## Background
Crews who inspect power lines and search open country need an eye in the air for hours, longer than a battery lasts. They need an eight-rotor petrol-electric multicopter with a gimbal camera, which can also lift their own equipment. We are a small unmanned-aircraft workshop. We have no laminating room, and money for only a few hard moulds.

## Goals
- Carry a payload of 7.5 kg for one hour, and fly for three hours with the camera alone.
- Let the camera pan without end, and tilt from 20° above level to straight down, at 100°/s.
- Let the crew change the camera in the field by hand, without tools.
- Give three minutes of powered flight for a landing if the engine stops.
- Provide one control on the craft that stops rotors and engine without software.
- Build 100 a year, each for at most €12,000 in material, bought parts and labour.

## Constraints
- Electrical system: 42 V at most, 3 kW continuous.
- Take-off mass: 28 kg at most, so that two people can carry the craft.
- Landing place: 2.2 × 2.2 m with the rotors turning.
- Transport: hand tools may be used to take it apart; no piece may exceed 850 × 800 × 800 mm.
- The camera stays at least 150 mm above the ground, wherever it points.
- Landings at 2.5 g with full mass, shared by all points of contact.
- Work from −10 to 40 °C and in light rain. Leaking petrol must stay away from the electrics and leave the craft.
- The customer's two rod antennas stand upright. They have 50 ohm SMA threads (1/4-36 UNS).

**Design reasoning**

## What 7.5 kg costs in the air

I budget 15 kg for the empty craft with its camera. With 7.5 kg of payload and 3 kg of petrol it takes off at 25.5 kg, which I make the operating limit.

On average each rotor then lifts 25.5 × 9.81 / 8 = 31 N. A 640 mm disc needs 197 W for that in theory; I expect 278 W (0.93 N m at 2,850 rpm). With the other consumers the craft draws about 68 A at 42 V. The motors are rated for 1.2 N m and peak at 2.2. Full thrust is 70 N, which asks 0.93 × 70 / 31 = 2.1 N m: so close that a thrust test must confirm it. Two 12 × 21 × 5 mm ball bearings carry each rotor directly, without gears.

The 44 cc engine gives 3.5 kW at 9,000 rpm. After generator and rectifier (90% and 97%), 72 A remain: a thin margin, which decides the rotor layout.

An output of 3 kW asks 3,000 / (942 × 0.9 × 0.97) = 3.65 N m of the generator. One 60 mm long is rated for 3 N m and gives only 2.5 kW. I take the 72 mm length: with 60 mm of windings instead of 48 it is rated for 3 × 60 / 48 = 3.75 N m, and weighs 0.18 kg more.

## Eight large discs on a 2.2 m square

| Choice | Option | Result |
|---|---|---|
| Rotors | One plane, 20 mm between discs | Ring radius 862 mm; 2 × (862 × cos 22.5° + 320) = 2.23 m: too wide |
| | Coaxial pairs on four arms | 10% more rotor power adds over 5 A and passes 72 A |
| | **Neighbours in two planes** | 2.00 × 1.91 m |
| Taking apart | Eight separate arms | Eight power joints to make in the field |
| | **Four pairs of arms** | Four joints, and short arms |
| Tubes, plates | Carbon-epoxy | Stiffer, but dearer |
| | **Phenolic laminate** | Serves the cost aim; strength still to be shown |

Four diagonal booms leave the body. Each ends in a junction with one arm to the side and one fore or aft, 350 mm to the rotor axis. Motors face up and down in turn, so the blade planes lie 140 mm apart. Axes on one junction are 495 mm apart, so about an eighth of each disc overlaps its neighbour there. The front pair overlaps by another ninth, the rear pair by 4%. The smaller outline costs that loss; whether the 278 W covers it has to be measured.

Each arm is rolled by 3°. In hover this adds 31 × sin 3° × 0.6 to 0.68 m, about 1 N m, to the rotor's own 0.93 N m for yaw.

## From rotor to deck

An arm is a flat-sided tube, 25 × 38 mm with a 1.5 mm wall. At the end of its sleeve full thrust makes 70 × 0.30 = 21 N m, about 15 MPa.

Both rotors together load the boom's mouth with 140 × (247 + 82) mm = 46 N m. The junction's 60 mm spigot enters the slit boom, and two M5 screws a side draw the boom onto it. I estimate that they hold 68 N m; a load test must confirm it. A key in the slit prevents upside-down fitting.

The boom is 30 × 40 mm with a 2 mm wall and sees about 30 MPa beside its outer ring. At the socket's screw holes, in the stretched underside, the notch can treble 28 MPa: the laminate's fatigue strength must be checked against that, or the holes moved to the sides. Two rings, 48 mm apart, pass the load to two 2 mm decks. The decks stand 46 mm apart and house the power electronics.

Legs clamp under the boom mouths, splayed 18°. I size them for 175 N each: 175 × sin 18° × 447 mm = 24 N m, or 39 MPa in the 25 × 22 mm tube.

## Heat, petrol and rain in one body

The engine stands at the tail, opposite battery and payload. An 80 mm fan drives outside air down a closed duct over 0.18 m² of fins. For 2.4 kW of heat and 0.05 m³/s, the air warms by about 40 K. The muffler hangs below a heat shield.

Two tanks of 2.8 litres flank the spine. Each feeds a normally closed valve, then an air trap and the injection pump. All this plumbing stands in one tray that drains below the belly. A gutter leads rain from the roof inlet over the autopilot into the same tray. The drain ends about 125 mm ahead of the hot muffler, so a hose leads on from it down the inner side of the rear right leg, where two hook-and-loop straps hold it. The hose ends 100 mm above the ground and 18 mm inside the foot, whose EPDM swells in petrol.

## A camera that comes off by hand

Pan and tilt use direct-drive motors, and a slip ring frees the pan. A head of about 0.2 kg and 43 mm radius needs ½ × 0.2 × 0.043² × 21 = 0.004 N m to reach 120°/s in 0.1 s; the tilt motor is rated for 0.05. Pan, with about 0.4 kg mostly inside the same radius, needs under 0.02 of its 0.12 N m.

A threaded ring draws the gimbal up. A pilot centres it, two unequal pins set its direction, and the connector mates blind. Four silicone dampers carry the mount.

## Pieces for 100 craft a year

| Pieces | Material | Process and what it asks |
|---|---|---|
| Arm tubes, booms, legs | Phenolic laminate | Sawn from tube: constant sections; only the legs' is stock, the others need a maker and a tooling price |
| Decks, side panels, lids | Phenolic laminate | Routed: flat shapes with round inner corners |
| Junctions, rings, leg blocks, brackets | Aluminium 6061-T6 | Milled: cutter radii and open pockets |
| Propeller hubs, caps | Aluminium 7075-T6 | Milled; both pivot seats in one clamping |
| Blades, 1,600 a year | PA6-GF30 | Injection moulded; cored root for even walls |
| Canopy, spine, tail cover | PC-ABS | Vacuum-formed: draft, then routed openings |
| Tanks | HDPE | Rotationally moulded: even wall, round corners |
| Camera shells, tray, plugs, lugs | PA12 | Sintered, without tools |
| Feet | EPDM | Compression moulded |

Beside the tubes' tooling, hard moulds go only to blades, tanks and feet. Engine, generator, motors, controllers, battery, autopilot, radio, pump and camera modules are bought.

## Wires through joints that part

Power, throttle and antenna leads run inside arms and booms. At each spigot a shrouded plug meets a socket that floats in the boom, so the contacts carry no flight load. Every rotor has a 30 A fuse. The leads from battery and rectifier to the power board are 10 mm². The payload leads hang in loops so that the dampers can move.

## Building and opening it

Booms with bonded rings and leg blocks go on the lower deck first. Payload mount, engine, muffler, boards and fan follow, then the upper deck with pump and autopilot. Battery, tanks, hoses and covers come next; legs, drain hose, gimbal and arm pairs come last. Canopy and tail cover each lift off after four screws, with the fuel lines still closed.

## Verdicts

| Target | Verdict |
|---|---|
| 7.5 kg for one hour | Missed by estimate; see below |
| Three hours with camera | To be tested; 4.1 kg of petrol / (2.5 kW × 0.45 kg/kWh) = 3.6 h |
| Pan, tilt, speed | Met: endless; 30° up (20° asked) to 90° down; 120°/s (100 asked) |
| Camera change by hand | Met: lock ring and thumb screw |
| Three-minute reserve | To be tested; 4.5 Ah / 75 A = 3.6 min, less at −10 °C |
| Stop without software | Missed: not within safe reach, and the rotors' controllers obey it by firmware, see below; one switch pole gates the throttles, the other cuts the engine's supply, and both are still to be tested |
| €12,000, 100 a year | Not costed; laminate sheet, sintered parts and few moulds serve it; special tubes, carbon-epoxy, a larger generator and a stronger engine do not |
| 42 V, 3 kW | Voltage met: 10 cells × 4.2 V = 42 V; continuous power to be tested, and by estimate missed at 40 °C: the generator's rating allows 3.75 N m × 942 rad/s × 0.9 × 0.97 = 3.08 kW, the engine 3.5 × 0.9 × 0.97 = 3.06 kW |
| 28 kg | Met by the 25.5 kg operating limit, if petrol is weighed in: full tanks and payload make 29.1 kg |
| 2.2 m square | Met: 2.00 × 1.91 m |
| Transport size | Met: body with legs about 735 × 720 × 695 mm of 850 × 800 × 800; arm pairs are smaller with their blades turned along the boom |
| Camera clearance | Met: 219 mm at the worst tilt, over 150 |
| 2.5 g landing | To be drop-tested; it gives 156 N a leg |
| Temperature, rain, leaks | Leaks missed: petrol from a tank can run through the strap slots onto the power board, so the tanks need drained trays; the rest to be tested |
| Antennas | Met: SMA jacks on the rear junctions |

Mass is the main weakness. Adding up pieces and wires gives about 17.5 kg, not 15. At 25.5 kg that leaves 0.5 kg of petrol beside the full payload. Hover needs 68 × 42 / (0.9 × 0.97) = 3.3 kW at the crank, or about 1.5 kg an hour. Until weight comes off, one hour allows about 6.5 kg of payload. The full 7.5 kg asks for 17.5 + 7.5 + 1.5 − 25.5 = 1.0 kg less, plus whatever a stronger engine, tank trays and relay add: thinner milled pieces and, at more cost, thinner decks and tubes of carbon-epoxy have to be worked out.

The generator's heat is the second: hover takes 3.5 N m and the full 3 kW takes 3.65, close to its rated 3.75. Its temperature needs a long test at 40 °C, where the engine must still give 3.65 × 942 = 3.44 of its 3.5 kW. If rated at 25 °C, it gives only about 3.40 there, and hover in the thinner air takes all of that: a stronger engine is needed. Finally, the stop button leaves the battery on the bus; a separate main switch disconnects it. The button also sits in the roof, behind turning blades: a radio relay without software must open its two circuits from outside them, and a lost signal must not trip it in flight. One circuit must also cut the controllers' supply or gate drivers, not just their pulses. Its supply, its wiring and its radio band have to be worked out.

## A button behind blades, a kilogram too much

The model below has no relay, hard-wired rotor cut, tank trays, stronger engine or lighter pieces yet. All hold up its release, and so do the costing and the open tests.

design.py (build123d, millimetres) builds the pieces and their assembly, and ends with product, the parts list, where each made piece names the folder of its shop programs. Part 1 of 4:

FILE: design.py
"""Eight-rotor petrol-electric multicopter with a two-axis gimbal camera. The nose points to -y."""

import math
from collections import defaultdict
from functools import cache

from build123d import *


# ---------------------------------------------------------------- layout
ARM_Z = 490                                     # arm and boom axes above the floor
JUNCTION_Y, FRONT_X, REAR_X = 330, 252, 286     # junction centres
ARM_REACH, ARM_FORK = 350, 45                   # junction to rotor axis; each arm's angle to its boom
ARM_CANT = 3                                    # each arm is rolled so that its thrust helps its rotor's torque to yaw the craft
BOND, SLIDE, LEAD_IN = 0.1, 0.05, 0.5           # glue line, sliding play on the diameter, chamfer
TUBE_PLAY, PRINT_PLAY, FORM_PLAY = 0.15, 0.5, 0.3       # a side in a raw tube's bore; across a sintered seat; over a formed shell's free side and edges
PITCH = {2: 0.4, 2.5: 0.45, 3: 0.5, 4: 0.7, 5: 0.8, 6: 1, 8: 1.25}
CLEAR = {2: 2.4, 2.5: 2.9, 3: 3.4, 4: 4.5, 5: 5.5}
SUNK_HEAD, RELIEF_L = 6.72, 4                   # ISO 10642 M3; thread reliefs
WASHER_M5, CLINCH_HOLE = (5.3, 10, 1), 4.2      # ISO 7089; the hole for an M3 self-clinching nut
PILOT = {2.2: 1.7, 2.9: 2.3}                    # for thread-forming screws in nylon

# ---------------------------------------------------------------- arms (x from the junction centre)
ARM_SECTION, ARM_WALL = (25, 38, 7, 4.5), 1.5   # width, height, corner cut, corner radius
ARM_START, ARM_FACE, SLEEVE_END, SLEEVE_WALL = 15, 24, 50, 1.9
SLEEVE_SEAM, SLEEVE_STEP = 39, 0.3
FLANGE_W, FLANGE_H, FLANGE_T, FLANGE_SCREWS = 34, 46, 3, (13, 19)

# ---------------------------------------------------------------- motor brackets (x from the rotor axis)
CLAMP_X, CLAMP_W, CLAMP_H, CLAMP_CUT = (-62, -24), 30, 43, 7
TUBE_END, CLAMP_SCREW_X, CLAMP_SCREW_Z = -27, (-47, -33), 7
LUG_X, LUG_L, LUG_H = (-58, -31), 8, 2.5
PLATFORM_D, PLATFORM_X, PLATFORM_Z, WEB_W, VENT_D = 60, -44, 27, 18, 13
WEB_SCREW = (-6, 10)
TONGUE_Z, WINDOW_L = 12, 7
LEAD_X, LEAD_WAY = -20.5, (13, 12)              # the motor leads' way down into the tube
NUT_PLATE, COOLING_PLATE_L = (26, 19, 4), 98
KEEPER_X, KEEPER_HEAD, KEEPER_SUNK = -40, 4.6, 0.06     # ISO 10642 M2: keeps the cooling plate while the bracket is off
ESC, ESC_X = (50, 8, 20), -100                  # the slack of the motor leads lies before it
ESC_Y = ARM_SECTION[0] / 2 - ARM_WALL - NUT_PLATE[2] - ESC[1] / 2
POD_D, POD_BORE, POD_END, POD_WEB = 35, 32, 21, (6, 8)
POD_FLAT_X, POD_FLAT_DEPTH = (-19, 11), 0.6
POD_SCREW_X, LAMP_SCREW_Z, LAMP_WAY, LAMP_BOARD_D = 16.5, 7.2, 8, 30
DOME_RISE, DOME_SPIGOT, DOME_BORE = 8, 8, 22

# ---------------------------------------------------------------- motors and propellers
MOTOR_D, MOTOR_H, MOTOR_PCD, PROP_PCD, PROP_PILOT = 88, 31, 36, 23, 8
MOTOR_SLOTS, MOTOR_POLES, MOTOR_BEARING_Z = 36, 42, (2.5, 15)
B6800, B6801, B6001 = (10, 19, 5), (12, 21, 5), (12, 28, 8)         # ISO 15 ball bearings: bore, outside, width
HUB_L, HUB_W, HUB_T, HUB_CAP_T, PILLAR_X = 77, 26, 6, 4, (5, 12)
PIVOT_R, PIVOT_D, PIVOT_L = 25, 6, 16
EYE_D, EYE_T, EYE_NECK, WASHER_T, WAVE_GAP = 22, 9, 16, 1.6, 0.6
EYE_RIM, EYE_CORING, ROOT_FLUTES = 2.4, 3, [(34.5, 5.6), (34.5, -0.8)]
WAVE_SPRING, SPRING_SEAT = (8.7, 11.7, 2.2, 0.25), (12, 1.4)        # bore, outside, height, strip; its seat in the cap, which it presses by 0.2
HUB_GAP = WASHER_T + EYE_T + WAVE_GAP
BLADE_FOLD, TRAILING_EDGE = 98, 0.9
BLADE_ROWS = [  # radius, leading edge forward and up, chord, pitch angle, thickness; the heights keep the pull in line with the root
    (39, 10, 0, 20, 0, 7), (48, 12, 2, 27, 12, 6.5), (64, 17, 6, 45, 21, 5.2), (88, 23, 7, 63, 22, 4.4),
    (120, 24, 6, 62, 17, 4.2), (160, 22, 5, 55, 13, 3.8), (205, 20, 4, 46, 10, 3.2), (250, 17, 3, 38, 8, 2.6),
    (280, 15, 2, 33, 7, 2.3), (298, 13, 1, 30, 7, 2.1), (310, 5, -3, 22, 7, 2), (320, -7, -10, 10, 7, 1.8)]

# ---------------------------------------------------------------- junctions, booms, legs (x from the junction centre, outward)
BOOM_SECTION, BOOM_WALL, BOOM_X = (30, 40, 8, 5.5), 2, (-282, -82)
JUNCTION_W, JUNCTION_WALL, RIB_X, RIB_W, RIB_L = 34, 2, (-36, -78), 40, 8
JUNCTION_FLOOR, JUNCTION_EDGE, ARM_WINDOW_X, SMA_HOLE = 2.5, 1.5, 4, 6.5
SIDE_RECESS = (20, 24, 0.5)
SPIGOT_L, SPIGOT_BORE = 60, (15, 29, 6.5)
KEY_X, KEY_W, KEYWAY_END, KEYWAY_W = (-134, -92), 2.4, -139, 3      # the spigot's key runs in the boom's slit
JOINT_SCREW_X, JOINT_SCREW_Z = (-91, -131), 3   # two M5 a side draw the slit boom onto the spigot: they hold 68 N m, full thrust makes 46
BLOCK_CAP = (26, 16, 9)
LID_T, LID_SCREWS, ANTENNA_X, SMA_D = 2, ((RIB_X[0], 15.5), (RIB_X[0], -15.5), (RIB_X[1], 0)), -50, 6.35   # SMA: 1/4-36 UNS
ANTENNA_H = 217
PLUG_L, PLUG_FLANGE, SHROUD_L, SHROUD_WALL = 10, 2, 10, 1.2
SOCKET_L, SOCKET_FLOAT, SOCKET_SCREW_X = 16, 0.5, (-35, -44)
SOCKET_X = BOOM_X[1] - SPIGOT_L - PLUG_FLANGE - SOCKET_FLOAT
PLUG_SCREW_X, PLUG_SCREW_Z = BOOM_X[1] - SPIGOT_L + 5, -5
CONTACTS = {"Power": [(y, z) for z in (8, -8) for y in (3.2, -3.2)], "Signal": [(3, 0)], "Coaxial": [(-3.4, 0)]}
BULLET, COAXIAL, HEADER, PIN_L = (4.4, 3.5), (3.8, 2.4), (4, 6), 7      # body and pin; the body of a 2 x 3 header of 2 mm pitch
RING_X, RING_W, RING_T, RING_SCREW_Y = (-228, -276), 48, 10, 19.5
LEG_BLOCK_L, LEG_BLOCK_WALL, LEG_X, LEG_DROP = 43, 3, -103, 31
LEG_SPLAY, LEG_SWING = 18, 17                   # from upright; from the boom toward the side
LEG_D, LEG_WALL, LEG_BOSS_D, LEG_BOSS_L, LEG_SEAT = 25, 1.5, 31, 24, 4
EAR_X, EAR_Z, EAR_W, EAR_H = 20, -18.5, 14, 11
SLIT, SLIT_SAW, SLIT_X, SLIT_ROOT = 1.5, 63, -19, 4     # the slit ends in the saw's arc
FOOT_TOP_D, FOOT_D, FOOT_L, FOOT_R, FOOT_BORE_L, FOOT_GRIP = 30, 38, 40, 9, 32, 0.3

# ---------------------------------------------------------------- body
DECK_T, DECK_GAP, SPACER_THREAD = 2, 46, 8
FLOOR_Z, CEILING_Z = ARM_Z - DECK_GAP / 2, ARM_Z + DECK_GAP / 2
BELLY_Z, DECK_Z = FLOOR_Z - DECK_T, CEILING_Z + DECK_T
BODY_X, BAY_X, BAY_Y, TAIL_Y, COVER_WALL = 155, 150, (-128, 195), 388, 1.5
SEAM_Y, COWL_Y, COWL_NOTCH_Y, LAP_L, LUG_T = BAY_Y[0], 184, 228, 6, 2.5
SPINE_ENDS, DRIVER_HOLE = (SEAM_Y + PRINT_PLAY, COWL_Y - PRINT_PLAY), 8
INTAKE_D, INTAKE_HOLES = 14, [(20 * k, TAIL_Y, z) for k in range(-3, 4) for z in (545, 565)]     # the engine's air
SPINE_FEET = [(0, -114), (36, COWL_Y + 4), (-36, COWL_Y + 4)]
LOWER_DECK = [(118, -258), (BODY_X, -205), (BODY_X, 286), (96, TAIL_Y + 1)]     # right half, front to rear
UPPER_DECK = [(95, -200), (BAY_X, -145), (BAY_X, 175), (130, BAY_Y[1] - 1)]
PANEL_X, PANEL_Y, PANEL_TABS, TAB_L = 145, (-126, 148), (-90, 20, 128), 20
SPACERS, SPACER_D = [(s * x, y) for s in (1, -1) for x, y in ((132, -105), (132, 70), (42, -192), (52, 180))], 8
RIDGE_SLOPE, SKIRT_Z, NOSE_DRAFT, TAIL_DRAFT = 3.6, 590, 1.5, 3
NOSE_LEAN, TAIL_LEAN = (100 * math.tan(math.radians(draft)) for draft in (NOSE_DRAFT, TAIL_DRAFT))
BROW, TEMPLE, CREASE, LIP, JAW = (100, -235, 617), (100, -276, 578), (80, -294, 561), (92, -305, 536), (92, -303, 480)
NOSE_FACETS = [  # three points on each facet of the right half; two for one that runs straight across
    (BROW, TEMPLE), (CREASE, LIP), (LIP, JAW), (JAW, (92, -258, 466)), (BROW, (125, -140, 627)),
    (BROW, TEMPLE, (BODY_X, -212, 545)), (BROW, (125, -140, 627), (BODY_X, -155, 599)),
    (TEMPLE, (88, -305, 524), (130, -252, 548)), ((92, -305, 520), (88, -303, 480), (BODY_X, -217, 535)),
    ((BODY_X, SEAM_Y, 470), (BODY_X, SEAM_Y, 600), (BODY_X - NOSE_LEAN, SEAM_Y - 100, 470)), ((0, -100, 470), (0, -100, 600))]
SILL_X = BODY_X + 1.5
SILL_FACETS = [  # the raised rim of each arch; it runs back to the seam, so that the shell draws off its tool
    ((SILL_X, SEAM_Y, 470), (SILL_X, SEAM_Y, 600), (SILL_X - NOSE_LEAN, SEAM_Y - 100, 470)), ((94, -305, 520), (90, -303, 480), (157, -217, 535)),
    ((SILL_X, SEAM_Y, 525), (SILL_X - NOSE_LEAN, SEAM_Y - 100, 523), (SILL_X - 6, SEAM_Y, 535)), ((94, -305, 523), (155, -217, 523), (150, -214, 533)),
    ((127, -248, 470), (133, -248, 520), (110, -257, 470)), ((0, -256, 470), (0, -256, 600)), ((0, 0, 555), (0, 100, 555)), ((0, -101, 470), (0, -101, 600))]
SPINE_FACETS = [
    ((0, -235, 612), (0, -150, 634)), ((0, -150, 634), (0, 56, 647)), ((0, 90, 649), (0, 260, 632)),
    ((57, -150, 624), (57, 56, 637), (49, -150, 634)), ((57, 0, SKIRT_Z), (57, 100, SKIRT_Z), (57 - NOSE_LEAN, 0, SKIRT_Z + 100)),
    ((0, -225, 470), (0, -225, 600)), ((0, 250, 470), (0, 250, 600))]
TAIL_FACETS = [  # behind its front wall
    ((0, 193.5, FLOOR_Z), (0, 193.5 + TAIL_LEAN, FLOOR_Z + 100)), ((0, 195, 642), (0, 360, 622)), ((0, 360, 622), (0, 380, 590)),
    ((0, TAIL_Y, FLOOR_Z), (0, TAIL_Y - TAIL_LEAN, FLOOR_Z + 100)), ((BODY_X, 0, FLOOR_Z), (BODY_X, 100, FLOOR_Z), (BODY_X - TAIL_LEAN, 0, FLOOR_Z + 100)),
    ((BODY_X, 195, 616), (130, 195, 642), (130, 360, 622)), ((BODY_X, 284, FLOOR_Z), (BODY_X - TAIL_LEAN, 282, FLOOR_Z + 100), (96, TAIL_Y, FLOOR_Z))]
BLEND_FACETS = [  # between spine and tail
    ((68, 195, 500), (58, 185, 500), (60, 202, 637)), ((0, 0, 637), (0, 100, 637)), ((0, 176, 470), (0, 176, 600)), ((0, 220, 470), (0, 220, 600))]
VALLEY = [(-262, 603, 70), (-170, 621, 21), (72, 636, 21), (270, 636, 21)]    # y, floor, half width
VALLEY_SLOPE = math.degrees(math.atan2(VALLEY[2][1] - VALLEY[1][1], VALLEY[2][0] - VALLEY[1][0]))
GRILLE, GRILLE_Y, GRILLE_RIBS, GRILLE_PITCH = [(65, 535), (83, 517), (83, 499), (75, 489)], -297, 5, 21
FOREHEAD_X, FOREHEAD_SLOPE = 66, 38             # the sunk panel that runs out at the temples
ARCH_Y, ARCH_Z, ARCH_DEPTH = (-242, -204), 518, 36
LUG_INSET, CHIN_FOOT = 11, (102, -248)
TOP_PANEL, TOP_PANEL_Y, PANEL_SCREW_Y = (36, 196, 1.5), -101, (-160, -10)     # y along the valley from its highest point
BUTTON_Y, BUTTON_D, BUTTON_WAY, INLET_Y, INLET = -186, 12, 19, -92, (30, 38)
HOSE_SLOT = 7.4
GUTTER = [(-45, 623), (50, 615)]                # y and floor: it leads rain from the inlet to the drip tray

# ---------------------------------------------------------------- fuel
TANK_X, TANK_Y, TANK_H, TANK_WALL = (60, BAY_X), (-124, 191), 121, 2
TANK_RADII, TANK_END_R = (44, 22, 12), 10       # outer shoulder, inner shoulder, bottom
NECK_AT, NECK_D, NECK_H, NECK_SEAT, NECK_BORE, NECK_PITCH = (99, 22), 30, 26, 3, 22, 1.5
CAP_D, CAP_H, CAP_DEPTH, CAP_FLUTES, CAP_RIM, CAP_SEAL_T = 37, 18, 15, 10, 4, 1.5
HOSE_Y, HOSE_X, HOSE_TOP, HOSE_D, HOSE_BORE, PICKUP_D, GROMMET_D = 56, (38, 86), 692, 6.4, 3.2, 10, 10
BARB_D, BUNG_GRIP, HOSE_CLIP = 4, 0.4, (6.2, 7.4, 4)
VENT_HOLE, VENT_SEAT = 4, (7, 1)                                # in the cap
STRAP_Y, STRAP_W, STRAP_T = (-45, 97), 16, 1.5
TANK_PAD, PAD_Y = (56, 20, 6), (-86, *STRAP_Y, 167)             # the tank stays 3.8 above the deck's screw heads
PROBE_L, CLUNK, CLUNK_REACH = 78, (9, 25), 100
MANIFOLD, MANIFOLD_SCREW_X, GALLERY_Z, VALVE_H = (96, 12, 19), 20, 9, 40
TRAP, TRAP_Y, TRAP_LOBE = (46, 64), 17, (16, 28)                # the air trap stands on a lobe behind the manifold
PORT_THREAD, PORT_DEPTH = 5, 6                  # M5 fittings and their ports
PUMP_AT, PUMP_SCREWS, SUCTION_Z, PRESSURE_Z = (0, 150), (20, 18), 26, 43
DRIP_X, DRIP_Y, DRIP_RIM, DRIP_WALL, DRIP_SEAT = 54, (43, 178), 14, 1.2, 4
DRAIN_AT, DRAIN_D, DRAIN_L = (44, 166), 8, 95                   # it ends under the belly, 125 before the muffler, so a hose leads on
DRAIN_HOSE, DRAIN_GRIP, DRAIN_DROP, DRAIN_RUN = (11, 7.9, 50), 12, 45, (160, 370)       # outside, bore, bend; its way along the leg
HOSE_STRAPS, HOSE_STRAP_W = (200, 350), 10      # down the leg
FUEL_Z = DECK_Z + DRIP_SEAT

# ---------------------------------------------------------------- engine (from the crank axis on top of the cradle)
ENGINE_Y, MOUNT_H, MOUNTS, CRADLE, ENGINE_SCREW = 238, 15, (46, 26), (108, 68, 4), 23
BORE, STROKE, ROD_L, CYLINDER_Z, CRANK_BEARING_Z = 43, 30, 52, 36, (5, -50)
NOSE_D, NOSE_L, STATOR_PCD, GENERATOR_D, GENERATOR_Z = 38, 60, 30, 70, (-138, -68)
PLUG_SEAT_Y, EARTH_AT, PHASES_AT, INJECTOR_AT = 96, (-33, -6, 46), (0, -34, 5 - NOSE_L), (26, -14, 76)
# The fan drives 0.05 m3/s of outside air at 450 Pa down a closed duct; 0.18 m2 of fins give off 2.4 kW at 220 C
FINS, FIN, FIN_PITCH, FINS_Y = 19, (90, 76, 1), 4, 78
FAN_Y, FAN, FAN_BORE, FAN_SCREW, SHEET_T = ENGINE_Y + FINS_Y, (80, 38), 77, 35.75, 1
BAFFLE_X, BAFFLE_Y, BAFFLE_H, BAFFLE_FEET = (20, 49, 62), 40, 104, (56.5, 23)
BAFFLE_EAR, BAFFLE_GAP, BARREL_WAY = (45, 42), 0.3, 56
FAN_TOP = FLOOR_Z + BAFFLE_H + FAN[1] + 1
AIR_OUTLET, HEAT_SHIELD = (84, 58), (126, (-66, 36), 62)        # the shield's width, its reach aft and forward, and its apron
PORT_Z, PORT_SCREW_X, MUFFLER, MUFFLER_Z = -8, 16, (84, 48, 40), -64
IGNITION, IGNITION_AT = (26, 44, 20), (-80, 322)

# ---------------------------------------------------------------- electrics
BOARD_T, STANDOFF_H = 1.6, 8
POWER_BOARD, POWER_SCREWS, PAD_PITCH = (156, 116), (73, 36), 14
GENERATOR_PADS, BATTERY_PADS = (0, 46), (-64, -2)
ENGINE_BOARD, ENGINE_BOARD_AT, ENGINE_BOARD_SCREWS, EARTH_PAD = (56, 84), (-102, 245), (24, 38), (23, 23)
BATTERY, BATTERY_Y, TRAY_T, TRAY_SCREW_X = (140, 46, 82), -158, 10, 30
BRIDGE, BRIDGE_Y, BRIDGE_SINK = (78, 54, 30), 122, (50, 25, 15)     # its sink, 0.65 K/W, and fan hang under the belly: width, fins, fan
RADIO, RADIO_AT = (38, 56, 18), (120, -30)
AUTOPILOT, AUTOPILOT_Y, PAD_T = (84, 44, 16), -22, 4
AUTOPILOT_SOCKETS, DECK_WINDOW, DECK_WINDOW_Y = {"throttles": -22, "avionics": 2, "links": 22}, (84, 24), 28
MAIN_SWITCH_AT = (-98, -112)
DROP_X, DROP_Y, DROP_D, DROP_BORE = 62, -96, 24, 20     # where the payload leads hang through the lower deck
GENERATOR_WAY, BATTERY_WAY = (0, 178), (-123, -145)     # grommets in the lower and the upper deck
DECK_WAYS = [(DROP_X, DROP_Y), (-DROP_X, DROP_Y), GENERATOR_WAY]
TIE_MOUNT = (12.5, 3.5)
GNSS, GNSS_Y, GNSS_H, GNSS_SCREW_X = (40, 40, 12), -76, 88, 36

# ---------------------------------------------------------------- payload mount and gimbal (from where pan and tilt cross)
GIMBAL_Y, GIMBAL_Z = -200, 272
PAYLOAD_PLATE, PAYLOAD_SCREWS = (190, 112, 3), (50, 40)
HANGER_X, POST_Y, POST_T, POST_W, POST_HEAD, POST_SCREW_X, POST_BOLT_Z = 78, 44, 10, 16, 30, 10, 411
POST_FLUTE = (38, 8, 7)
SHOE_Z, SHOE_W, SHOE_FLOOR, SHOE_LUG, SHOE_HOLE_D = (377, 398, 418), 37, 3, 8, 7
D_SUB, D_SUB_SCREW, D_SUB_BACK, D_SUB_GAP = (12.5, 30.8, 1), 12.5, (10.7, 19.3, 4), 7     # D-sub 9, IEC 60807-3: flange, holes, rear shell, flanges when mated
HOOD, OUTLET, OUTLET_Y = (22, 34, 12), (12.4, 10.2, 5.2), -24.5      # the outlet is an XT30 socket
DAMPER_Y, DAMPER_D, DAMPER_H, CARRIER_T = 19, 14, 15, 3
NECK_Z, NECK_HEAD_D, NECK_WAIST_D, NECK_FLANGE_D, NECK_WAY, NECK_PCD = (83, 123), 52, 42, 70, 38, 45
LOCK_D, LOCK_Z, LOCK_THREAD, LOCK_LIP_D, LOCK_FLUTES, LOCK_SCREW_Z = 83, (72, 89), 74, 62, 28, 84.5
NECK_HEAD_L, LOCK_RIM, PAN_LEAD_D = 22, 5, 5
GUIDE_PINS, GUIDE_L = {3: 26.5, 4: -26.5}, 16    # size and x: they enter the neck 2 before the ring's thread bites, and only one way round
BASE_T, PAN_D, PAN_Z, PAN_BORE, PAN_PCD, PAN_LEAD_R = 3, 40, (64, 80), 13, 29, 14
PILOT_Z, STAND_T = NECK_Z[0] + 3, 2             # top of the pan base's pilot, which centres it in the neck
GIMBAL_PLUG_Z = NECK_Z[1] + CARRIER_T - D_SUB_GAP
FORK_TOP, THROAT_Z, CHEEK_X, CHEEK_D, CHEEK_BORE, CHEEK_PCD, CHEEK_CAP_T, CHANNEL_X = 71, 54, (32, 42), 42, 28, 35, 4, 36.5
TILT_PCD, TRUNNION_D, TRUNNION_BORE = 10, 16, 7
TILT_RANGE, OVERTRAVEL, STOP_R, STOP_PIN = (-30, 90), 5, 14, (2, 8)
BALANCE, BALANCE_Y = (34, 5, 19), 38
HEAD_R, HEAD_X, HEAD_WALL, FACE_Y, HEAD_SEAM, HEAD_SCREWS = 43, 31, 2, -32, 18, [(25, 20), (-25, 20), (25, -20), (-25, -20)]
CONTROLLER, CONTROLLER_Y = (28, 20, 9), 11
LENS_Z, LENS_D, BEZEL_D, EYE_X, EYE_Z, SMALL_LENS_D = 14, 40, 52, 14.5, -28, 24
THERMAL_L, RANGEFINDER_L = 24, 22

X, Y, Z = Vector(1, 0, 0), Vector(0, 1, 0), Vector(0, 0, 1)
ON, UNDER = (Align.CENTER, Align.CENTER, Align.MIN), (Align.CENTER, Align.CENTER, Align.MAX)


# ================================================================ features used throughout
def four(a, b):
    return [(a, b), (-a, b), (-a, -b), (a, -b)]


def bolt_circle(d, count=4, start=45):
    return [(d / 2 * math.cos(math.radians(start + 360 * k / count)), d / 2 * math.sin(math.radians(start + 360 * k / count))) for k in range(count)]


def at_z(points, z, centre=(0, 0)):
    return [(x + centre[0], y + centre[1], z) for x, y in points]


def both_sides(half):
    return [*half, *((-x, *rest) for x, *rest in reversed(half))]


def seat(point, out):
    """A place on a face, with z pointing out of it."""
    return Plane(origin=point, z_dir=out).location


def across(y):
    """The upright plane at y, seen from the front: it extrudes toward the nose."""
    return Plane.XZ.offset(-y)


def drill(points, out, d, depth):
    with Locations(*(seat(p, out) for p in points)):
        Cylinder(d / 2, depth, align=UNDER, mode=Mode.SUBTRACT)


def tap(points, out, d, depth):
    """Blind tapped holes: the core drill goes two pitches further."""
    drill(points, out, d, depth)
    drill(points, out, d - PITCH[d], depth + 2 * PITCH[d])


def countersink(points, out, d):
    with Locations(*(seat(p, out) for p in points)):
        Cone(0, d / 2, d / 2, align=UNDER, mode=Mode.SUBTRACT)


def boss(points, out, d, height):
    with Locations(*(seat(p, out) for p in points)):
        Cylinder(d / 2, height, align=ON)


def block(x, y, z, mode=Mode.ADD):
    with Locations((sum(x) / 2, sum(y) / 2, sum(z) / 2)):
        Box(abs(x[1] - x[0]), abs(y[1] - y[0]), abs(z[1] - z[0]), mode=mode)


def about(width, centre=0):
    return centre - width / 2, centre + width / 2


def outline(points, radius=0):
    """A face inside these corners; a corner's third number is its own radius."""
    flat = [p[:2] for p in points]
    if sum(a[0] * b[1] - a[1] * b[0] for a, b in zip(flat, flat[1:] + flat[:1])) < 0:
        flat.reverse()
    with BuildSketch() as sketch:
        Polygon(*flat, align=None)
        for p in points:
            if r := p[2] if len(p) > 2 else radius:
                fillet(sketch.vertices().sort_by_distance((p[0], p[1], 0))[0], r)
    return sketch.sketch


def turned(profile, mode=Mode.ADD):
    """Revolves a half section, given as (radius, z) corners, about z."""
    revolve(Plane.XZ * outline(profile), Axis.Z, mode=mode)


def octagon(section, grow=0):
    w, h, cut, r = section[0] / 2 + grow, section[1] / 2 + grow, section[2] + grow * (2 - math.sqrt(2)), section[3] + grow
    return outline(both_sides([(w - cut, -h), (w, cut - h), (w, h - cut), (w - cut, h)]), r)


def mouth(part, axis, end):
    """The edges of the largest opening in a part's first (0) or last (-1) face along an axis."""
    return part.faces().filter_by(axis).sort_by(axis)[end].inner_wires().sort_by(SortBy.LENGTH)[-1].edges()


# ================================================================ arms
def clamp_holes(side, y):
    return [(x, side * y, z) for x in CLAMP_SCREW_X for z in (CLAMP_SCREW_Z, -CLAMP_SCREW_Z)]


def make_arm_tube():
    """x runs from the rotor axis."""
    with BuildPart() as tube:
        with BuildSketch(Plane.YZ.offset(TUBE_END)):
            add(octagon(ARM_SECTION))
            add(octagon(ARM_SECTION, -ARM_WALL), mode=Mode.SUBTRACT)
        extrude(amount=ARM_START - ARM_REACH - TUBE_END)
        drill(clamp_holes(1, ARM_SECTION[0] / 2), Y, CLEAR[3], ARM_SECTION[0])
        drill([(KEEPER_X, ARM_SECTION[0] / 2, 0)], Y, CLEAR[2], ARM_WALL)
        countersink([(KEEPER_X, ARM_SECTION[0] / 2, 0)], Y, KEEPER_HEAD)
    return tube.part


def make_arm_sleeve():
    with BuildPart() as sleeve:
        with BuildSketch(Plane.YZ.offset(ARM_FACE)):
            RectangleRounded(FLANGE_W, FLANGE_H, 4)
        extrude(amount=FLANGE_T)
        extrude(Plane.YZ.offset(ARM_FACE) * octagon(ARM_SECTION, SLEEVE_WALL), SLEEVE_SEAM - ARM_FACE)
        extrude(Plane.YZ.offset(SLEEVE_SEAM) * octagon(ARM_SECTION, SLEEVE_WALL - SLEEVE_STEP), SLEEVE_END - SLEEVE_SEAM)
        extrude(Plane.YZ * octagon(ARM_SECTION, BOND), SLEEVE_END, mode=Mode.SUBTRACT)
        chamfer(mouth(sleeve, Axis.X, -1), LEAD_IN)
        drill([(ARM_FACE, y, z) for y, z in four(*FLANGE_SCREWS)], -X, CLEAR[3], FLANGE_T)
    return sleeve.part


def bracket(web_side):
    """A socket for the tube and a platform for the motor, braced by a web of this side view."""
    top, half, web = CLAMP_H / 2, CLAMP_W / 2, WEB_W / 2
    with BuildPart() as brace:
        plan = [(CLAMP_X[1] - 1, half), (CLAMP_X[1], half), (CLAMP_X[1], web, 5.2), (PLATFORM_D / 2, web)]
        extrude(outline(plan + [(p[0], -p[1], *p[2:]) for p in reversed(plan)]), top, both=True)
        extrude(Plane.XZ * outline(web_side), half, both=True, mode=Mode.INTERSECT)
    with BuildPart() as part:
        block(CLAMP_X, about(CLAMP_W), about(CLAMP_H))
        for x in LUG_X:
            block(about(LUG_L, x), about(CLAMP_W), (-top - LUG_H, 0))
        block(about(LUG_L, LUG_X[0]), about(CLAMP_W), (0, top + LUG_H))
        add(brace.part)
        for side in (1, -1):
            low = [(side * half, CLAMP_CUT - top), (side * half, -top - LUG_H), (side * (half - CLAMP_CUT - LUG_H), -top - LUG_H)]
            extrude(Plane.YZ * outline(low), CLAMP_X[0], mode=Mode.SUBTRACT)
            extrude(Plane.YZ.offset(CLAMP_X[0]) * outline([(y, -z) for y, z in low]), PLATFORM_X - CLAMP_X[0], mode=Mode.SUBTRACT)
        with BuildSketch(Plane.XY.offset(top)) as platform:
            Circle(PLATFORM_D / 2)
            with Locations((PLATFORM_X, 0)):
                Rectangle(PLATFORM_D / 2, CLAMP_W, align=(Align.MIN, Align.CENTER))
            fillet(platform.vertices().filter_by_position(Axis.X, -PLATFORM_D / 2, 0), 5.2)
        extrude(amount=PLATFORM_Z - top)
        extrude(Plane.YZ.offset(TUBE_END) * octagon(ARM_SECTION, BOND), CLAMP_X[0] - TUBE_END, mode=Mode.SUBTRACT)
        chamfer(mouth(part, Axis.X, 0), LEAD_IN)
        with BuildSketch(Plane.XY.offset(PLATFORM_Z)):
            with Locations((LEAD_X, 0)):
                RectangleRounded(*LEAD_WAY, 4.2)
        extrude(amount=-PLATFORM_Z, mode=Mode.SUBTRACT)
        with BuildSketch(Plane.YZ.offset(TUBE_END)):
            with Locations((0, 5)):
                RectangleRounded(LEAD_WAY[1], 22, 4.2)
        extrude(amount=WINDOW_L, mode=Mode.SUBTRACT)
        drill(at_z(bolt_circle(MOTOR_PCD), PLATFORM_Z), Z, CLEAR[4], PLATFORM_Z - top)
        drill(at_z([(0, 20), (0, -20), (20, 0)], PLATFORM_Z), Z, VENT_D, PLATFORM_Z - top)      # cooling air
        drill(clamp_holes(1, half), Y, CLEAR[3], CLAMP_W)
    return part.part


def web_screw(side):
    return [(WEB_SCREW[0], side * WEB_W / 2, WEB_SCREW[1])]


def make_motor_bracket():
    with BuildPart() as part:
        add(bracket([(CLAMP_X[1] - 1, -CLAMP_H / 2), (CLAMP_X[1], -CLAMP_H / 2), (-6, 3, 20), (10, 12), (10, CLAMP_H / 2), (CLAMP_X[1] - 1, CLAMP_H / 2)]))
        drill(web_screw(1), Y, 3, WEB_W)
    return part.part


def make_pod_bracket():
    """Its web is a tongue, over which the lamp pod slides."""
    with BuildPart() as part:
        add(bracket([(CLAMP_X[1] - 1, -TONGUE_Z), (POD_WEB[0], -TONGUE_Z), (POD_WEB[0], CLAMP_H / 2), (CLAMP_X[1] - 1, CLAMP_H / 2)]))
        for side in (1, -1):
            flank = [(side * WEB_W / 2, -CLAMP_H), (side * CLAMP_W, -CLAMP_H), (side * CLAMP_W, CLAMP_H / 2), (side * WEB_W / 2, CLAMP_H / 2, 5.1)]
            extrude(Plane.YZ * outline(flank), CLAMP_X[1], mode=Mode.SUBTRACT)
        drill([(POD_WEB[0], 0, 0)], X, LAMP_WAY, POD_WEB[0] - TUBE_END)
        tap([(POD_WEB[0], 0, z) for z in about(2 * LAMP_SCREW_Z)], X, 2.5, 6)
    return part.part


def make_lamp_pod():
    """z runs along the arm from the rotor axis, and the slot for the tongue lies toward +y."""
    r, bore = POD_D / 2, POD_BORE / 2
    with BuildPart() as pod:
        turned([(bore, CLAMP_X[1]), (r, CLAMP_X[1]), (r, POD_END - LEAD_IN), (r - LEAD_IN, POD_END), (bore, POD_END),
                (bore, POD_WEB[1]), (LAMP_WAY / 2, POD_WEB[1]), (LAMP_WAY / 2, POD_WEB[0]), (bore, POD_WEB[0])])
        block(about(WEB_W + 0.4), (10, r), (CLAMP_X[1], POD_WEB[0]), Mode.SUBTRACT)
        for side in (1, -1):
            block((side * (r - POD_FLAT_DEPTH), side * POD_D), about(POD_D), POD_FLAT_X, Mode.SUBTRACT)
        drill([(r, 0, POD_SCREW_X)], X, CLEAR[2], POD_D)
        drill([(0, y, POD_WEB[1]) for y in about(2 * LAMP_SCREW_Z)], Z, CLEAR[2.5], POD_WEB[1] - POD_WEB[0])
    return pod.part


def make_lamp_dome():
    r = POD_BORE / 2 - BOND
    with BuildPart() as dome:
        with BuildSketch(Plane.XZ):
            with BuildLine():
                Polyline((0, DOME_RISE), (0, 0), (DOME_BORE / 2, 0), (DOME_BORE / 2, -DOME_SPIGOT), (r, -DOME_SPIGOT), (r, 0))
                TangentArc((0, DOME_RISE), (r, 0), tangent=(1, 0))
            make_face()
        revolve(axis=Axis.Z)
        drill([(r, 0, POD_SCREW_X - POD_END)], X, 2, POD_D)
    return dome.part


def make_nut_plate(length=NUT_PLATE[0]):
    """Lies inside the tube's +y wall; x runs from the rotor axis."""
    wall = ARM_SECTION[0] / 2 - ARM_WALL
    with BuildPart() as plate:
        with BuildSketch(across(wall)):
            with Locations((TUBE_END - length / 2, 0)):
                RectangleRounded(length, NUT_PLATE[1], 2)
        extrude(amount=NUT_PLATE[2])
        drill(clamp_holes(1, wall), Y, 3, NUT_PLATE[2])
    return plate.part


def make_cooling_plate():
    """The longer nut plate, which carries the speed controller and leads its heat to the bracket."""
    with BuildPart() as plate:
        add(make_nut_plate(COOLING_PLATE_L))
        drill([(KEEPER_X, ARM_SECTION[0] / 2 - ARM_WALL, 0)], Y, 2, NUT_PLATE[2])
    return plate.part


def make_speed_controller():
    with BuildPart() as esc:
        Box(*ESC)
        fillet(esc.edges().filter_by(Axis.X), 1)
    return esc.part


# ================================================================ rotor motors
def make_motor_base():
    with BuildPart() as base:
        turned([(9.5, 0), (29, 0), (29, 3), (37, 6), (37, 7), (22, 7), (22, 9), (14, 9), (14, 20), (9.5, 20)])
        drill([(0, 0, 0)], -Z, B6801[1], MOTOR_BEARING_Z[0] + B6801[2])
        drill([(0, 0, 20)], Z, B6801[1], B6801[2])
        drill(at_z(bolt_circle(MOTOR_PCD), 0), -Z, 4, 8)
        drill(at_z(bolt_circle(63, 12, 15), 0), -Z, 6, 7)
    return base.part


def make_motor_stator():
    """The wound stack on its carrier; the coil ends show between base and bell."""
    with BuildPart() as stator:
        turned([(14, 12), (29, 12), (29, 10.5), (37, 10.5), (37, 6), (42.5, 6), (43.6, 7), (43.6, 10), (40.3, 10), (40.3, 22), (29, 22), (29, 16), (14, 16)])
        with BuildSketch():
            with PolarLocations(37, MOTOR_SLOTS):
                Rectangle(10, 2)
        extrude(amount=22, mode=Mode.SUBTRACT)
    return stator.part


def make_motor_bell():
    """Bell, magnets and shaft; the collar under the lower bearing takes the thrust of an upright rotor."""
    r, shaft = MOTOR_D / 2, B6801[0] / 2
    with BuildPart() as bell:
        turned([(0, 1), (7.3, 1), (7.3, MOTOR_BEARING_Z[0]), (shaft, MOTOR_BEARING_Z[0]), (shaft, 20), (7.3, 20), (7.3, 21), (16, 21), (16, 26), (r - 1.5, 23.5),
                (r - 1.5, 10.5), (r, 10.5), (r, 25), (r - 2, 26), (16, 28.5), (16, MOTOR_H), (PROP_PILOT / 2, MOTOR_H),
                (PROP_PILOT / 2, MOTOR_H + 7), (PROP_PILOT / 2 - 1, MOTOR_H + 8), (0, MOTOR_H + 8)])
        with BuildSketch(Plane.XY.offset(11)):
            with PolarLocations(r - 2.2, MOTOR_POLES):
                Rectangle(2, 4.6)
        extrude(amount=11)
        with BuildSketch(Plane.XY.offset(23)):
            with PolarLocations(0, 6):
                add(outline([(21, -6), (38, -14), (38, 14), (21, 6)], 3))
        extrude(amount=6, mode=Mode.SUBTRACT)
        drill(at_z(bolt_circle(PROP_PCD), MOTOR_H), Z, 3, 10)
    return bell.part


def make_ring(bore, outside, width):
    """A bearing, one of its rings, a washer or a spacer."""
    with BuildPart() as ring:
        Cylinder(outside / 2, width, align=ON)
        Hole(bore / 2)
    return ring.part


# ================================================================ propellers
def make_propeller_hub():
    pivots = [(PIVOT_R, 0), (-PIVOT_R, 0)]
    with BuildPart() as hub:
        with BuildSketch():
            SlotOverall(HUB_L, HUB_W)
        extrude(amount=HUB_T)
        with BuildSketch(Plane.XY.offset(HUB_T)):
            with GridLocations(sum(PILLAR_X), 0, 2, 1):
                RectangleRounded(PILLAR_X[1] - PILLAR_X[0], HUB_W, 2)
        extrude(amount=HUB_GAP)
        drill([(0, 0, 0)], -Z, PROP_PILOT + SLIDE, HUB_T)
        countersink([(0, 0, 0)], -Z, PROP_PILOT + 2 * LEAD_IN)
        drill(at_z(bolt_circle(PROP_PCD), 0), -Z, CLEAR[3], HUB_T + HUB_GAP)
        drill(at_z(pivots, HUB_T), Z, 4, HUB_T)
        drill(at_z(pivots, HUB_T), Z, PIVOT_D + SLIDE, PIVOT_L - HUB_GAP - HUB_CAP_T)
    return hub.part


def make_hub_cap():
    with BuildPart() as cap:
        with BuildSketch():
            SlotOverall(HUB_L, HUB_W)
        extrude(amount=HUB_CAP_T)
        chamfer(cap.edges().group_by(Axis.Z)[-1], 2 * LEAD_IN)
        drill([(PIVOT_R, 0, 0), (0, 0, 0), (-PIVOT_R, 0, 0)], -Z, PIVOT_D + SLIDE, HUB_CAP_T)
        drill([(PIVOT_R, 0, 0), (-PIVOT_R, 0, 0)], -Z, *SPRING_SEAT)
        drill(at_z(bolt_circle(PROP_PCD), 0), -Z, CLEAR[3], HUB_CAP_T)
        countersink(at_z(bolt_circle(PROP_PCD), HUB_CAP_T), Z, SUNK_HEAD)
    return cap.part


def aerofoil(row):
    """Points on the back and on the face of one blade section, from nose to tail."""
    radius, forward, up, chord, angle, thick = row
    lines = [[], []]
    for u in (0, 0.02, 0.08, 0.2, 0.35, 0.55, 0.78, 1):
        half = thick * (1.4845 * math.sqrt(u) - 0.63 * u - 1.758 * u**2 + 1.4215 * u**3 - 0.518 * u**4) + u * u * TRAILING_EDGE / 2     # NACA four-digit
        y, z = forward - u * chord * math.cos(math.radians(angle)), up - u * chord * math.sin(math.radians(angle)) + 0.14 * chord * u * (1 - u) * bool(angle)
        for line, side in zip(lines, (1, -1)):
            line.append(Vector(radius - PIVOT_R, y, z + side * half))
    return lines


def blade_section(row):
    back, face = aerofoil(row)
    return Face(Wire([Edge.make_spline(back[::-1] + face[1:], parameters=list(range(2 * len(back) - 1))), Edge.make_line(face[-1], back[-1])]))


@cache
def wing():
    with BuildPart() as blade:
        loft([blade_section(row) for row in BLADE_ROWS])
    return blade.part


def root_flutes():
    with BuildPart() as flutes:     # they core the root out from below
        with BuildSketch(Plane.XY.offset(-EYE_T)):
            with Locations(*ROOT_FLUTES):
                SlotOverall(36, 5)
        extrude(amount=2 * EYE_T, taper=2)
        add(Pos(0, 0, -EYE_RIM) * wing(), mode=Mode.INTERSECT)
    return flutes.part


@cache
def make_blade_ccw():
    """For the hanging rotors, which turn anticlockwise seen from above. The origin is the middle of the eye."""
    r = EYE_D / 2
    with BuildPart() as blade:
        with BuildSketch():
            Circle(r)
            Rectangle(EYE_NECK, EYE_D, align=(Align.MIN, Align.CENTER))
        extrude(amount=EYE_T / 2, both=True, taper=1)
        add(wing())
        add(root_flutes(), mode=Mode.SUBTRACT)
        with Locations((0, r - 1.5, 0), (0, 1.5 - r, 0)):
            Sphere(2.8)
        drill([(0, 0, EYE_T / 2)], Z, PIVOT_D + 0.2, EYE_T)
        with BuildSketch() as coring:       # keeps the root's walls even
            Circle(r - EYE_RIM)
            Rectangle(EYE_NECK - EYE_RIM, EYE_D - 2 * EYE_RIM, align=(Align.MIN, Align.CENTER))
            fillet(coring.vertices().group_by(Axis.X)[-1], 2)
            Circle(PIVOT_D, mode=Mode.SUBTRACT)
        for side in (1, -1):
            extrude(Pos(0, 0, side * EYE_T / 2) * Rot(90 - 90 * side, 0, 0) * coring.sketch, -EYE_CORING, taper=2, mode=Mode.SUBTRACT)
    return blade.part


def make_blade_cw():
    with BuildPart() as blade:
        add(make_blade_ccw())
        mirror(about=Plane.XZ, mode=Mode.REPLACE)
    return blade.part


def make_wave_spring():
    bore, outside, h, strip = WAVE_SPRING
    r = (bore + outside) / 4
    with BuildPart() as spring:
        for k in range(6):
            with Locations(Rot(0, 0, 60 * k) * Pos(r - 0.3, 0, h / 2) * Rot(18 * (-1)**k, 0, 0)):
                Box(outside - bore, 1.3 * r, strip)
        boss([(0, 0, 0), (0, 0, h - strip)], Z, outside, strip)
        add(make_ring(bore, outside, h), mode=Mode.INTERSECT)
    return spring.part


def make_pivot_screw():
    with BuildPart() as screw:
        turned([(0, -PIVOT_L - 5), (2, -PIVOT_L - 5), (2, -PIVOT_L), (PIVOT_D / 2, -PIVOT_L), (PIVOT_D / 2, 0), (5, 0), (5, 3, 2.4), (0, 3)])
        hex_socket(3, 3, 2)
    return screw.part


# ================================================================ junctions and booms
def arm_place(hand):
    """An arm's frame in its junction's."""
    return Rot(0, 0, hand * ARM_FORK) * Rot(hand * ARM_CANT, 0, 0)


def joint_screws(y):
    return [(x, y, JOINT_SCREW_Z) for x in JOINT_SCREW_X]


def spigot_bore(grow=0):
    with BuildSketch() as bore:
        RectangleRounded(SPIGOT_BORE[0] + 2 * grow, SPIGOT_BORE[1] + 2 * grow, SPIGOT_BORE[2] + grow)
    return bore.sketch


def make_junction():
    """Carries two arms, and plugs into the boom by its keyed spigot."""
    top, half = FLANGE_H / 2, JUNCTION_W / 2
    on_arm = lambda along, aside: tuple(Vector(along, aside).rotate(Axis.Z, ARM_FORK))[:2]
    crook = half - FLANGE_W / 2 * math.sqrt(2)
    side = [on_arm(ARM_FACE, -FLANGE_W / 2), on_arm(ARM_FACE, FLANGE_W / 2), (crook, half, 6.5)]
    for x in RIB_X:
        side += [(x + RIB_L / 2 + 4, half, 6.5), (x + RIB_L / 2, RIB_W / 2), (x - RIB_L / 2, RIB_W / 2), (x - RIB_L / 2 - 4, half, 6.5)]
    room = half - JUNCTION_WALL
    hollow = [(11, 5), (1, room), (RIB_X[0] + 11, room), (RIB_X[0] + 4, 11.5), (RIB_X[0] - 4, 11.5), (RIB_X[0] - 11, room), (BOOM_X[1] + RIB_L, room)]
    whole = lambda points: points + [(p[0], -p[1], *p[2:]) for p in reversed(points)]
    with BuildPart() as junction:
        extrude(outline(whole(side[:-1])), top, both=True)
        chamfer(junction.edges().group_by(Axis.Z)[0], JUNCTION_EDGE)
        extrude(Plane.YZ.offset(BOOM_X[1]) * octagon(BOOM_SECTION, -BOOM_WALL - TUBE_PLAY), -SPIGOT_L)
        chamfer(junction.edges().group_by(Axis.X)[0], 2 * LEAD_IN)
        extrude(Plane.XY.offset(top) * outline(whole(hollow), 6.5), JUNCTION_FLOOR - FLANGE_H, mode=Mode.SUBTRACT)
        block(KEY_X, about(KEY_W), (0, BOOM_SECTION[1] / 2 - LEAD_IN))
        extrude(Plane.YZ.offset(BOOM_X[1]) * spigot_bore(), -SPIGOT_L, mode=Mode.SUBTRACT)
        extrude(Plane.YZ.offset(BOOM_X[1]) * spigot_bore(-0.3), RIB_L, mode=Mode.SUBTRACT)
        for hand in (1, -1):
            with BuildSketch(across(hand * half)):
                with Locations((sum(RIB_X) / 2, 0)):
                    RectangleRounded(*SIDE_RECESS[:2], 3.2)
            extrude(amount=SIDE_RECESS[2], both=True, mode=Mode.SUBTRACT)
        for hand in (1, -1):
            face = Plane(arm_place(hand) * Plane.YZ.offset(ARM_FACE).location)
            extrude(face * octagon(ARM_SECTION, BOND), ARM_START - 0.5 - ARM_FACE, mode=Mode.SUBTRACT)
            with BuildSketch(face):
                RectangleRounded(16, 28, 4.5)
            extrude(amount=ARM_WINDOW_X - ARM_FACE, mode=Mode.SUBTRACT)
            tap([face.from_local_coords(p) for p in four(*FLANGE_SCREWS)], face.z_dir, 3, 5.8)
        drill(joint_screws(half), Y, 5, JUNCTION_W)
        drill([(PLUG_SCREW_X, half, PLUG_SCREW_Z)], Y, 4, JUNCTION_W)
        drill([(RIB_X[0], RIB_W / 2, 0)], Y, 3, RIB_W)
        tap(at_z(LID_SCREWS, top), Z, 3, 5.5)
    return junction.part


def make_junction_lid():
    half = [(16, 5), (3, 17), (RIB_X[0] + 9, 17), (RIB_X[0] + 4, RIB_W / 2), (RIB_X[0] - 4, RIB_W / 2), (RIB_X[0] - 9, 17), (BOOM_X[1], 17)]
    with BuildPart() as lid:
        extrude(outline(half + [(x, -y) for x, y in reversed(half)], 3), LID_T)
        drill(at_z(LID_SCREWS, LID_T), Z, CLEAR[3], LID_T)
    return lid.part


def make_antenna_lid():
    with BuildPart() as lid:
        add(make_junction_lid())
        drill([(ANTENNA_X, 0, LID_T)], Z, 6.5, LID_T)
    return lid.part


def make_antenna_jack():
    with BuildPart() as jack:
        turned([(0, -9), (2, -9), (2, -2), (5, -2), (5, 0), (SMA_D / 2, 0), (SMA_D / 2, 11), (0, 11)])
    return jack.part


def make_antenna():
    with BuildPart() as antenna:
        turned([(SMA_D / 2, 0), (5.5, 0), (5.5, 16), (4.5, 18), (4.5, 85), (8.3, 87), (8.3, 122), (7.5, 124), (7.5, ANTENNA_H, 3), (0, ANTENNA_H), (0, 6), (SMA_D / 2, 6)])
    return antenna.part


SOCKET_SCREWS = [(SOCKET_X + x, 0, -BOOM_SECTION[1] / 2) for x in SOCKET_SCREW_X]


def make_boom():
    with BuildPart() as boom:
        with BuildSketch(Plane.YZ.offset(BOOM_X[0])):
            add(octagon(BOOM_SECTION))
            add(octagon(BOOM_SECTION, -BOOM_WALL), mode=Mode.SUBTRACT)
        extrude(amount=BOOM_X[1] - BOOM_X[0])
        with BuildSketch():
            with Locations((BOOM_X[1], 0)):
                SlotOverall(2 * (BOOM_X[1] - KEYWAY_END), KEYWAY_W)
        extrude(amount=BOOM_SECTION[1], mode=Mode.SUBTRACT)
        drill(joint_screws(BOOM_SECTION[0] / 2), Y, CLEAR[5], BOOM_SECTION[0])
        drill(SOCKET_SCREWS, -Z, CLEAR[3], BOOM_WALL)
    return boom.part


def make_boom_ring():
    with BuildPart() as ring:
        Box(RING_T, RING_W, DECK_GAP)
        extrude(Plane.YZ * octagon(BOOM_SECTION, BOND), RING_T, both=True, mode=Mode.SUBTRACT)
        chamfer(mouth(ring, Axis.X, -1), LEAD_IN)
        with BuildSketch(Plane.YZ):
            with GridLocations(RING_W + 8, 0, 2, 1):
                RectangleRounded(20, 22, 4.5)
        extrude(amount=RING_T, both=True, mode=Mode.SUBTRACT)
        for side in (1, -1):
            tap([(0, y, side * DECK_GAP / 2) for y in about(2 * RING_SCREW_Y)], side * Z, 4, 7.5)
    return ring.part


def contacts(kind, x):
    return [(x, y, z) for y, z in CONTACTS[kind]]


def contact_seats(x, depth):
    """The contacts are bonded in while mated with a master, which lines them up."""
    drill(contacts("Power", x), X, BULLET[0] + 2 * BOND, depth)
    drill(contacts("Coaxial", x), X, COAXIAL[0] + 2 * BOND, depth)
    for _, y, z in contacts("Signal", x):
        block((x - depth, x), about(HEADER[0] + 2 * BOND, y), about(HEADER[1] + 2 * BOND, z), Mode.SUBTRACT)

def make_arm_plug():
    """Its shroud gathers the socket's nose before the pins meet; x = 0 is the spigot's end."""
    with BuildPart() as plug:
        extrude(Plane.YZ * spigot_bore(-TUBE_PLAY), PLUG_L)
        chamfer(plug.edges().group_by(Axis.X)[-1], LEAD_IN)
        extrude(Plane.YZ * spigot_bore(SHROUD_WALL), -PLUG_FLANGE - SHROUD_L)
        extrude(Plane.YZ.offset(-PLUG_FLANGE) * spigot_bore(), -SHROUD_L, mode=Mode.SUBTRACT)
        contact_seats(PLUG_L, PLUG_L + PLUG_FLANGE)
    return plug.part


def make_arm_socket():
    """Floats in the boom on a springy tail, whose screws set its depth; x = 0 is its face."""
    floor, (near, far) = BOOM_WALL - BOOM_SECTION[1] / 2, SOCKET_SCREW_X
    with BuildPart() as socket:
        extrude(Plane.YZ * spigot_bore(-PRINT_PLAY / 2), -SOCKET_L)
        chamfer(socket.edges().group_by(Axis.X)[-1], 2 * LEAD_IN)
        extrude(Plane.YZ.offset(-SOCKET_L) * octagon(BOOM_SECTION, -BOOM_WALL - SOCKET_FLOAT), 4)
        block((near, -SOCKET_L), about(6), (floor + SOCKET_FLOAT, floor + SOCKET_FLOAT + 2.5))
        block((far - 5, near + 5), about(8), (floor, floor + 8))
        drill([(x, 0, floor) for x in SOCKET_SCREW_X], -Z, PILOT[2.9], 8)
        contact_seats(0, SOCKET_L)
    return socket.part


def make_pin_contact(body, pin):
    """x = 0 is the face of the plug."""
    with BuildPart() as contact:
        boss([(0, 0, 0)], X, body, PLUG_L + PLUG_FLANGE)
        boss([(0, 0, 0)], -X, pin, PIN_L)
        chamfer(contact.edges().group_by(Axis.X)[0], pin / 4)
    return contact.part


def make_sleeve_contact(body, pin):
    with BuildPart() as contact:
        boss([(0, 0, 0)], -X, body, SOCKET_L)
        drill([(0, 0, 0)], X, pin + SLIDE, PIN_L)
    return contact.part


HEADER_PINS = [(0, y, z) for z in (2, 0, -2) for y in (1, -1)]


def make_signal_pin():
    with BuildPart() as header:
        block((0, PLUG_L + PLUG_FLANGE), *map(about, HEADER))
        boss(HEADER_PINS, -X, 0.5, 4)
    return header.part


def make_signal_sleeve():
    with BuildPart() as header:
        block((-SOCKET_L, 0), *map(about, HEADER))
        drill(HEADER_PINS, X, 0.8, 5)
    return header.part


# ================================================================ legs
def leg_place(hand):
    """The leg's frame in its junction's: z runs up the leg, and the clamp's ear lies toward -x."""
    return Pos(LEG_X, 0, -LEG_DROP) * Rot(0, 0, hand * LEG_SWING) * Rot(0, -LEG_SPLAY, 0)


def leg_block(hand):
    """Bonded round the boom's mouth and slit like it, with a slit socket for the leg; built in the leg's frame."""
    on_boom = leg_place(hand).inverse()
    end = Plane(on_boom * Plane.YZ.offset(BOOM_X[1]).location)
    half, top = BOOM_SECTION[0] / 2 + LEG_BLOCK_WALL, BOOM_SECTION[1] / 2 + LEG_BLOCK_WALL
    r = LEG_BOSS_D / 2
    with BuildPart() as part:
        extrude(end * outline(both_sides([(half, -50), (half, top - 8, 6), (half - 8, top, 6)])), -LEG_BLOCK_L)
        split(bisect_by=Plane.XY)
        with BuildSketch() as socket:
            Circle(r)
            Rectangle(EAR_X + EAR_H / 2, EAR_W, align=(Align.MAX, Align.CENTER))
            fillet(socket.vertices().filter_by_position(Axis.X, -r, 0), 5.2)
        extrude(amount=-LEG_BOSS_L)
        extrude(Plane.XZ * outline([(-40, EAR_Z + EAR_H / 2), (-r, EAR_Z + EAR_H / 2, 4.2), (-r, 9, 4.2), (-40, 17)]), 40, both=True, mode=Mode.SUBTRACT)
        extrude(end * octagon(BOOM_SECTION, BOND), -LEG_BLOCK_L, mode=Mode.SUBTRACT)
        extrude(end * outline(both_sides([(KEYWAY_W / 2, 0), (KEYWAY_W / 2, top + 1)])), -LEG_BLOCK_L, mode=Mode.SUBTRACT)
        drill([end.from_local_coords((half, JOINT_SCREW_Z, JOINT_SCREW_X[0] - BOOM_X[1]))], end.x_dir, CLEAR[5], 2 * half)
        drill([(0, 0, -LEG_BOSS_L)], -Z, LEG_D + SLIDE, LEG_BOSS_L + LEG_SEAT)
        countersink([(0, 0, -LEG_BOSS_L)], -Z, LEG_D + SLIDE + 2 * LEAD_IN)
        drill([(SLIT_X, SLIT / 2, -SLIT_ROOT - SLIT_SAW / 2)], Y, SLIT_SAW, SLIT)
        drill([(-EAR_X, EAR_W, EAR_Z)], Y, CLEAR[4], EAR_W)
        drill([(-EAR_X, 0, EAR_Z)], Y, 4, EAR_W)
    return part.part


def make_leg_block_a():
    return leg_block(1)


def make_leg_block_b():
    return leg_block(-1)


def make_block_cap():
    """Covers the slit of a rear leg block, beside the antenna."""
    with BuildPart() as cap:
        Box(*BLOCK_CAP, align=ON)
        offset(amount=-2, openings=cap.faces().sort_by(Axis.Z)[0])
        chamfer(cap.edges().group_by(Axis.Z)[-1], LEAD_IN)
    return cap.part


SOLE = (FOOT_D / 2 - FOOT_R) * math.sin(math.radians(LEG_SPLAY)) + FOOT_R       # the foot stands on its rounded rim
LEG_L = round((ARM_Z - LEG_DROP - SOLE) / math.cos(math.radians(LEG_SPLAY)) + LEG_SEAT + FOOT_R - (FOOT_L - FOOT_BORE_L), 1)


def make_leg():
    with BuildPart() as leg:
        Cylinder(LEG_D / 2, LEG_L, align=UNDER)
        Hole(LEG_D / 2 - LEG_WALL)
    return leg.part


def make_foot():
    """z = 0 is the end of the leg."""
    sole, r = FOOT_BORE_L - FOOT_L, FOOT_D / 2
    with BuildPart() as foot:
        with BuildSketch(Plane.XZ):
            with BuildLine():
                Polyline((r, sole + FOOT_R), (FOOT_TOP_D / 2, FOOT_BORE_L), (LEG_D / 2 + 1, FOOT_BORE_L), (LEG_D / 2 - FOOT_GRIP, FOOT_BORE_L - 1), (LEG_D / 2 - FOOT_GRIP - 0.2, 0), (0, 0), (0, sole), (r - FOOT_R, sole))
                TangentArc((r - FOOT_R, sole), (r, sole + FOOT_R), tangent=(1, 0))
            make_face()
        revolve(axis=Axis.Z)
    return foot.part


# ================================================================ centre frame
CORNERS = {  # each junction's frame, and the hand of its leg block
    "front left": (Pos(-FRONT_X, -JUNCTION_Y, ARM_Z) * Rot(0, 0, -135), -1), "front right": (Pos(FRONT_X, -JUNCTION_Y, ARM_Z) * Rot(0, 0, -45), 1),
    "rear right": (Pos(REAR_X, JUNCTION_Y, ARM_Z) * Rot(0, 0, 45), -1), "rear left": (Pos(-REAR_X, JUNCTION_Y, ARM_Z) * Rot(0, 0, 135), 1)}
RING_HOLES = [tuple((corner * Pos(x, y, 0)).position)[:2] for corner, _ in CORNERS.values() for x in RING_X for y in about(2 * RING_SCREW_Y)]
BOARD_HOLES = four(*POWER_SCREWS) + [p[:2] for p in at_z(four(*ENGINE_BOARD_SCREWS), 0, ENGINE_BOARD_AT)]
BRIDGE_SCREWS, RADIO_SCREWS, IGNITION_SCREWS = four(35, 20), [(0, 22), (0, -22)], [(0, 16), (0, -16)]
UNIT_HOLES = [p[:2] for p in at_z(BRIDGE_SCREWS, 0, (0, BRIDGE_Y)) + at_z(RADIO_SCREWS, 0, RADIO_AT) + at_z(IGNITION_SCREWS, 0, IGNITION_AT)]
TRAY_HOLES = [(x, BATTERY_Y) for x in about(2 * TRAY_SCREW_X)]
GNSS_HOLES = [(x, GNSS_Y) for x in about(2 * GNSS_SCREW_X)]
FUEL_HOLES = [(x, HOSE_Y) for x in about(2 * MANIFOLD_SCREW_X)] + [(PUMP_AT[0] + s * PUMP_SCREWS[0], PUMP_AT[1] + s * PUMP_SCREWS[1]) for s in (1, -1)]
POST_HOLES = [(x + dx, GIMBAL_Y + y) for x, y in four(HANGER_X, POST_Y) for dx in about(2 * POST_SCREW_X)]
TAB_SLOTS = [(x, y, DECK_T + 0.4, TAB_L + 4) for x in about(2 * PANEL_X) for y in PANEL_TABS]


def deck(half, windows):
    """A deck plate with windows given as x, y, width, length."""
    with BuildPart() as plate:
        with BuildSketch():
            add(outline(both_sides(half), 8))
            for x, y, w, l in windows + TAB_SLOTS:
                with Locations((x, y)):
                    RectangleRounded(w, l, min(6, min(w, l) / 2 - 0.05), mode=Mode.SUBTRACT)
        extrude(amount=DECK_T)
        drill(at_z(RING_HOLES + SPACERS, DECK_T), Z, CLEAR[4], DECK_T)
    return plate.part
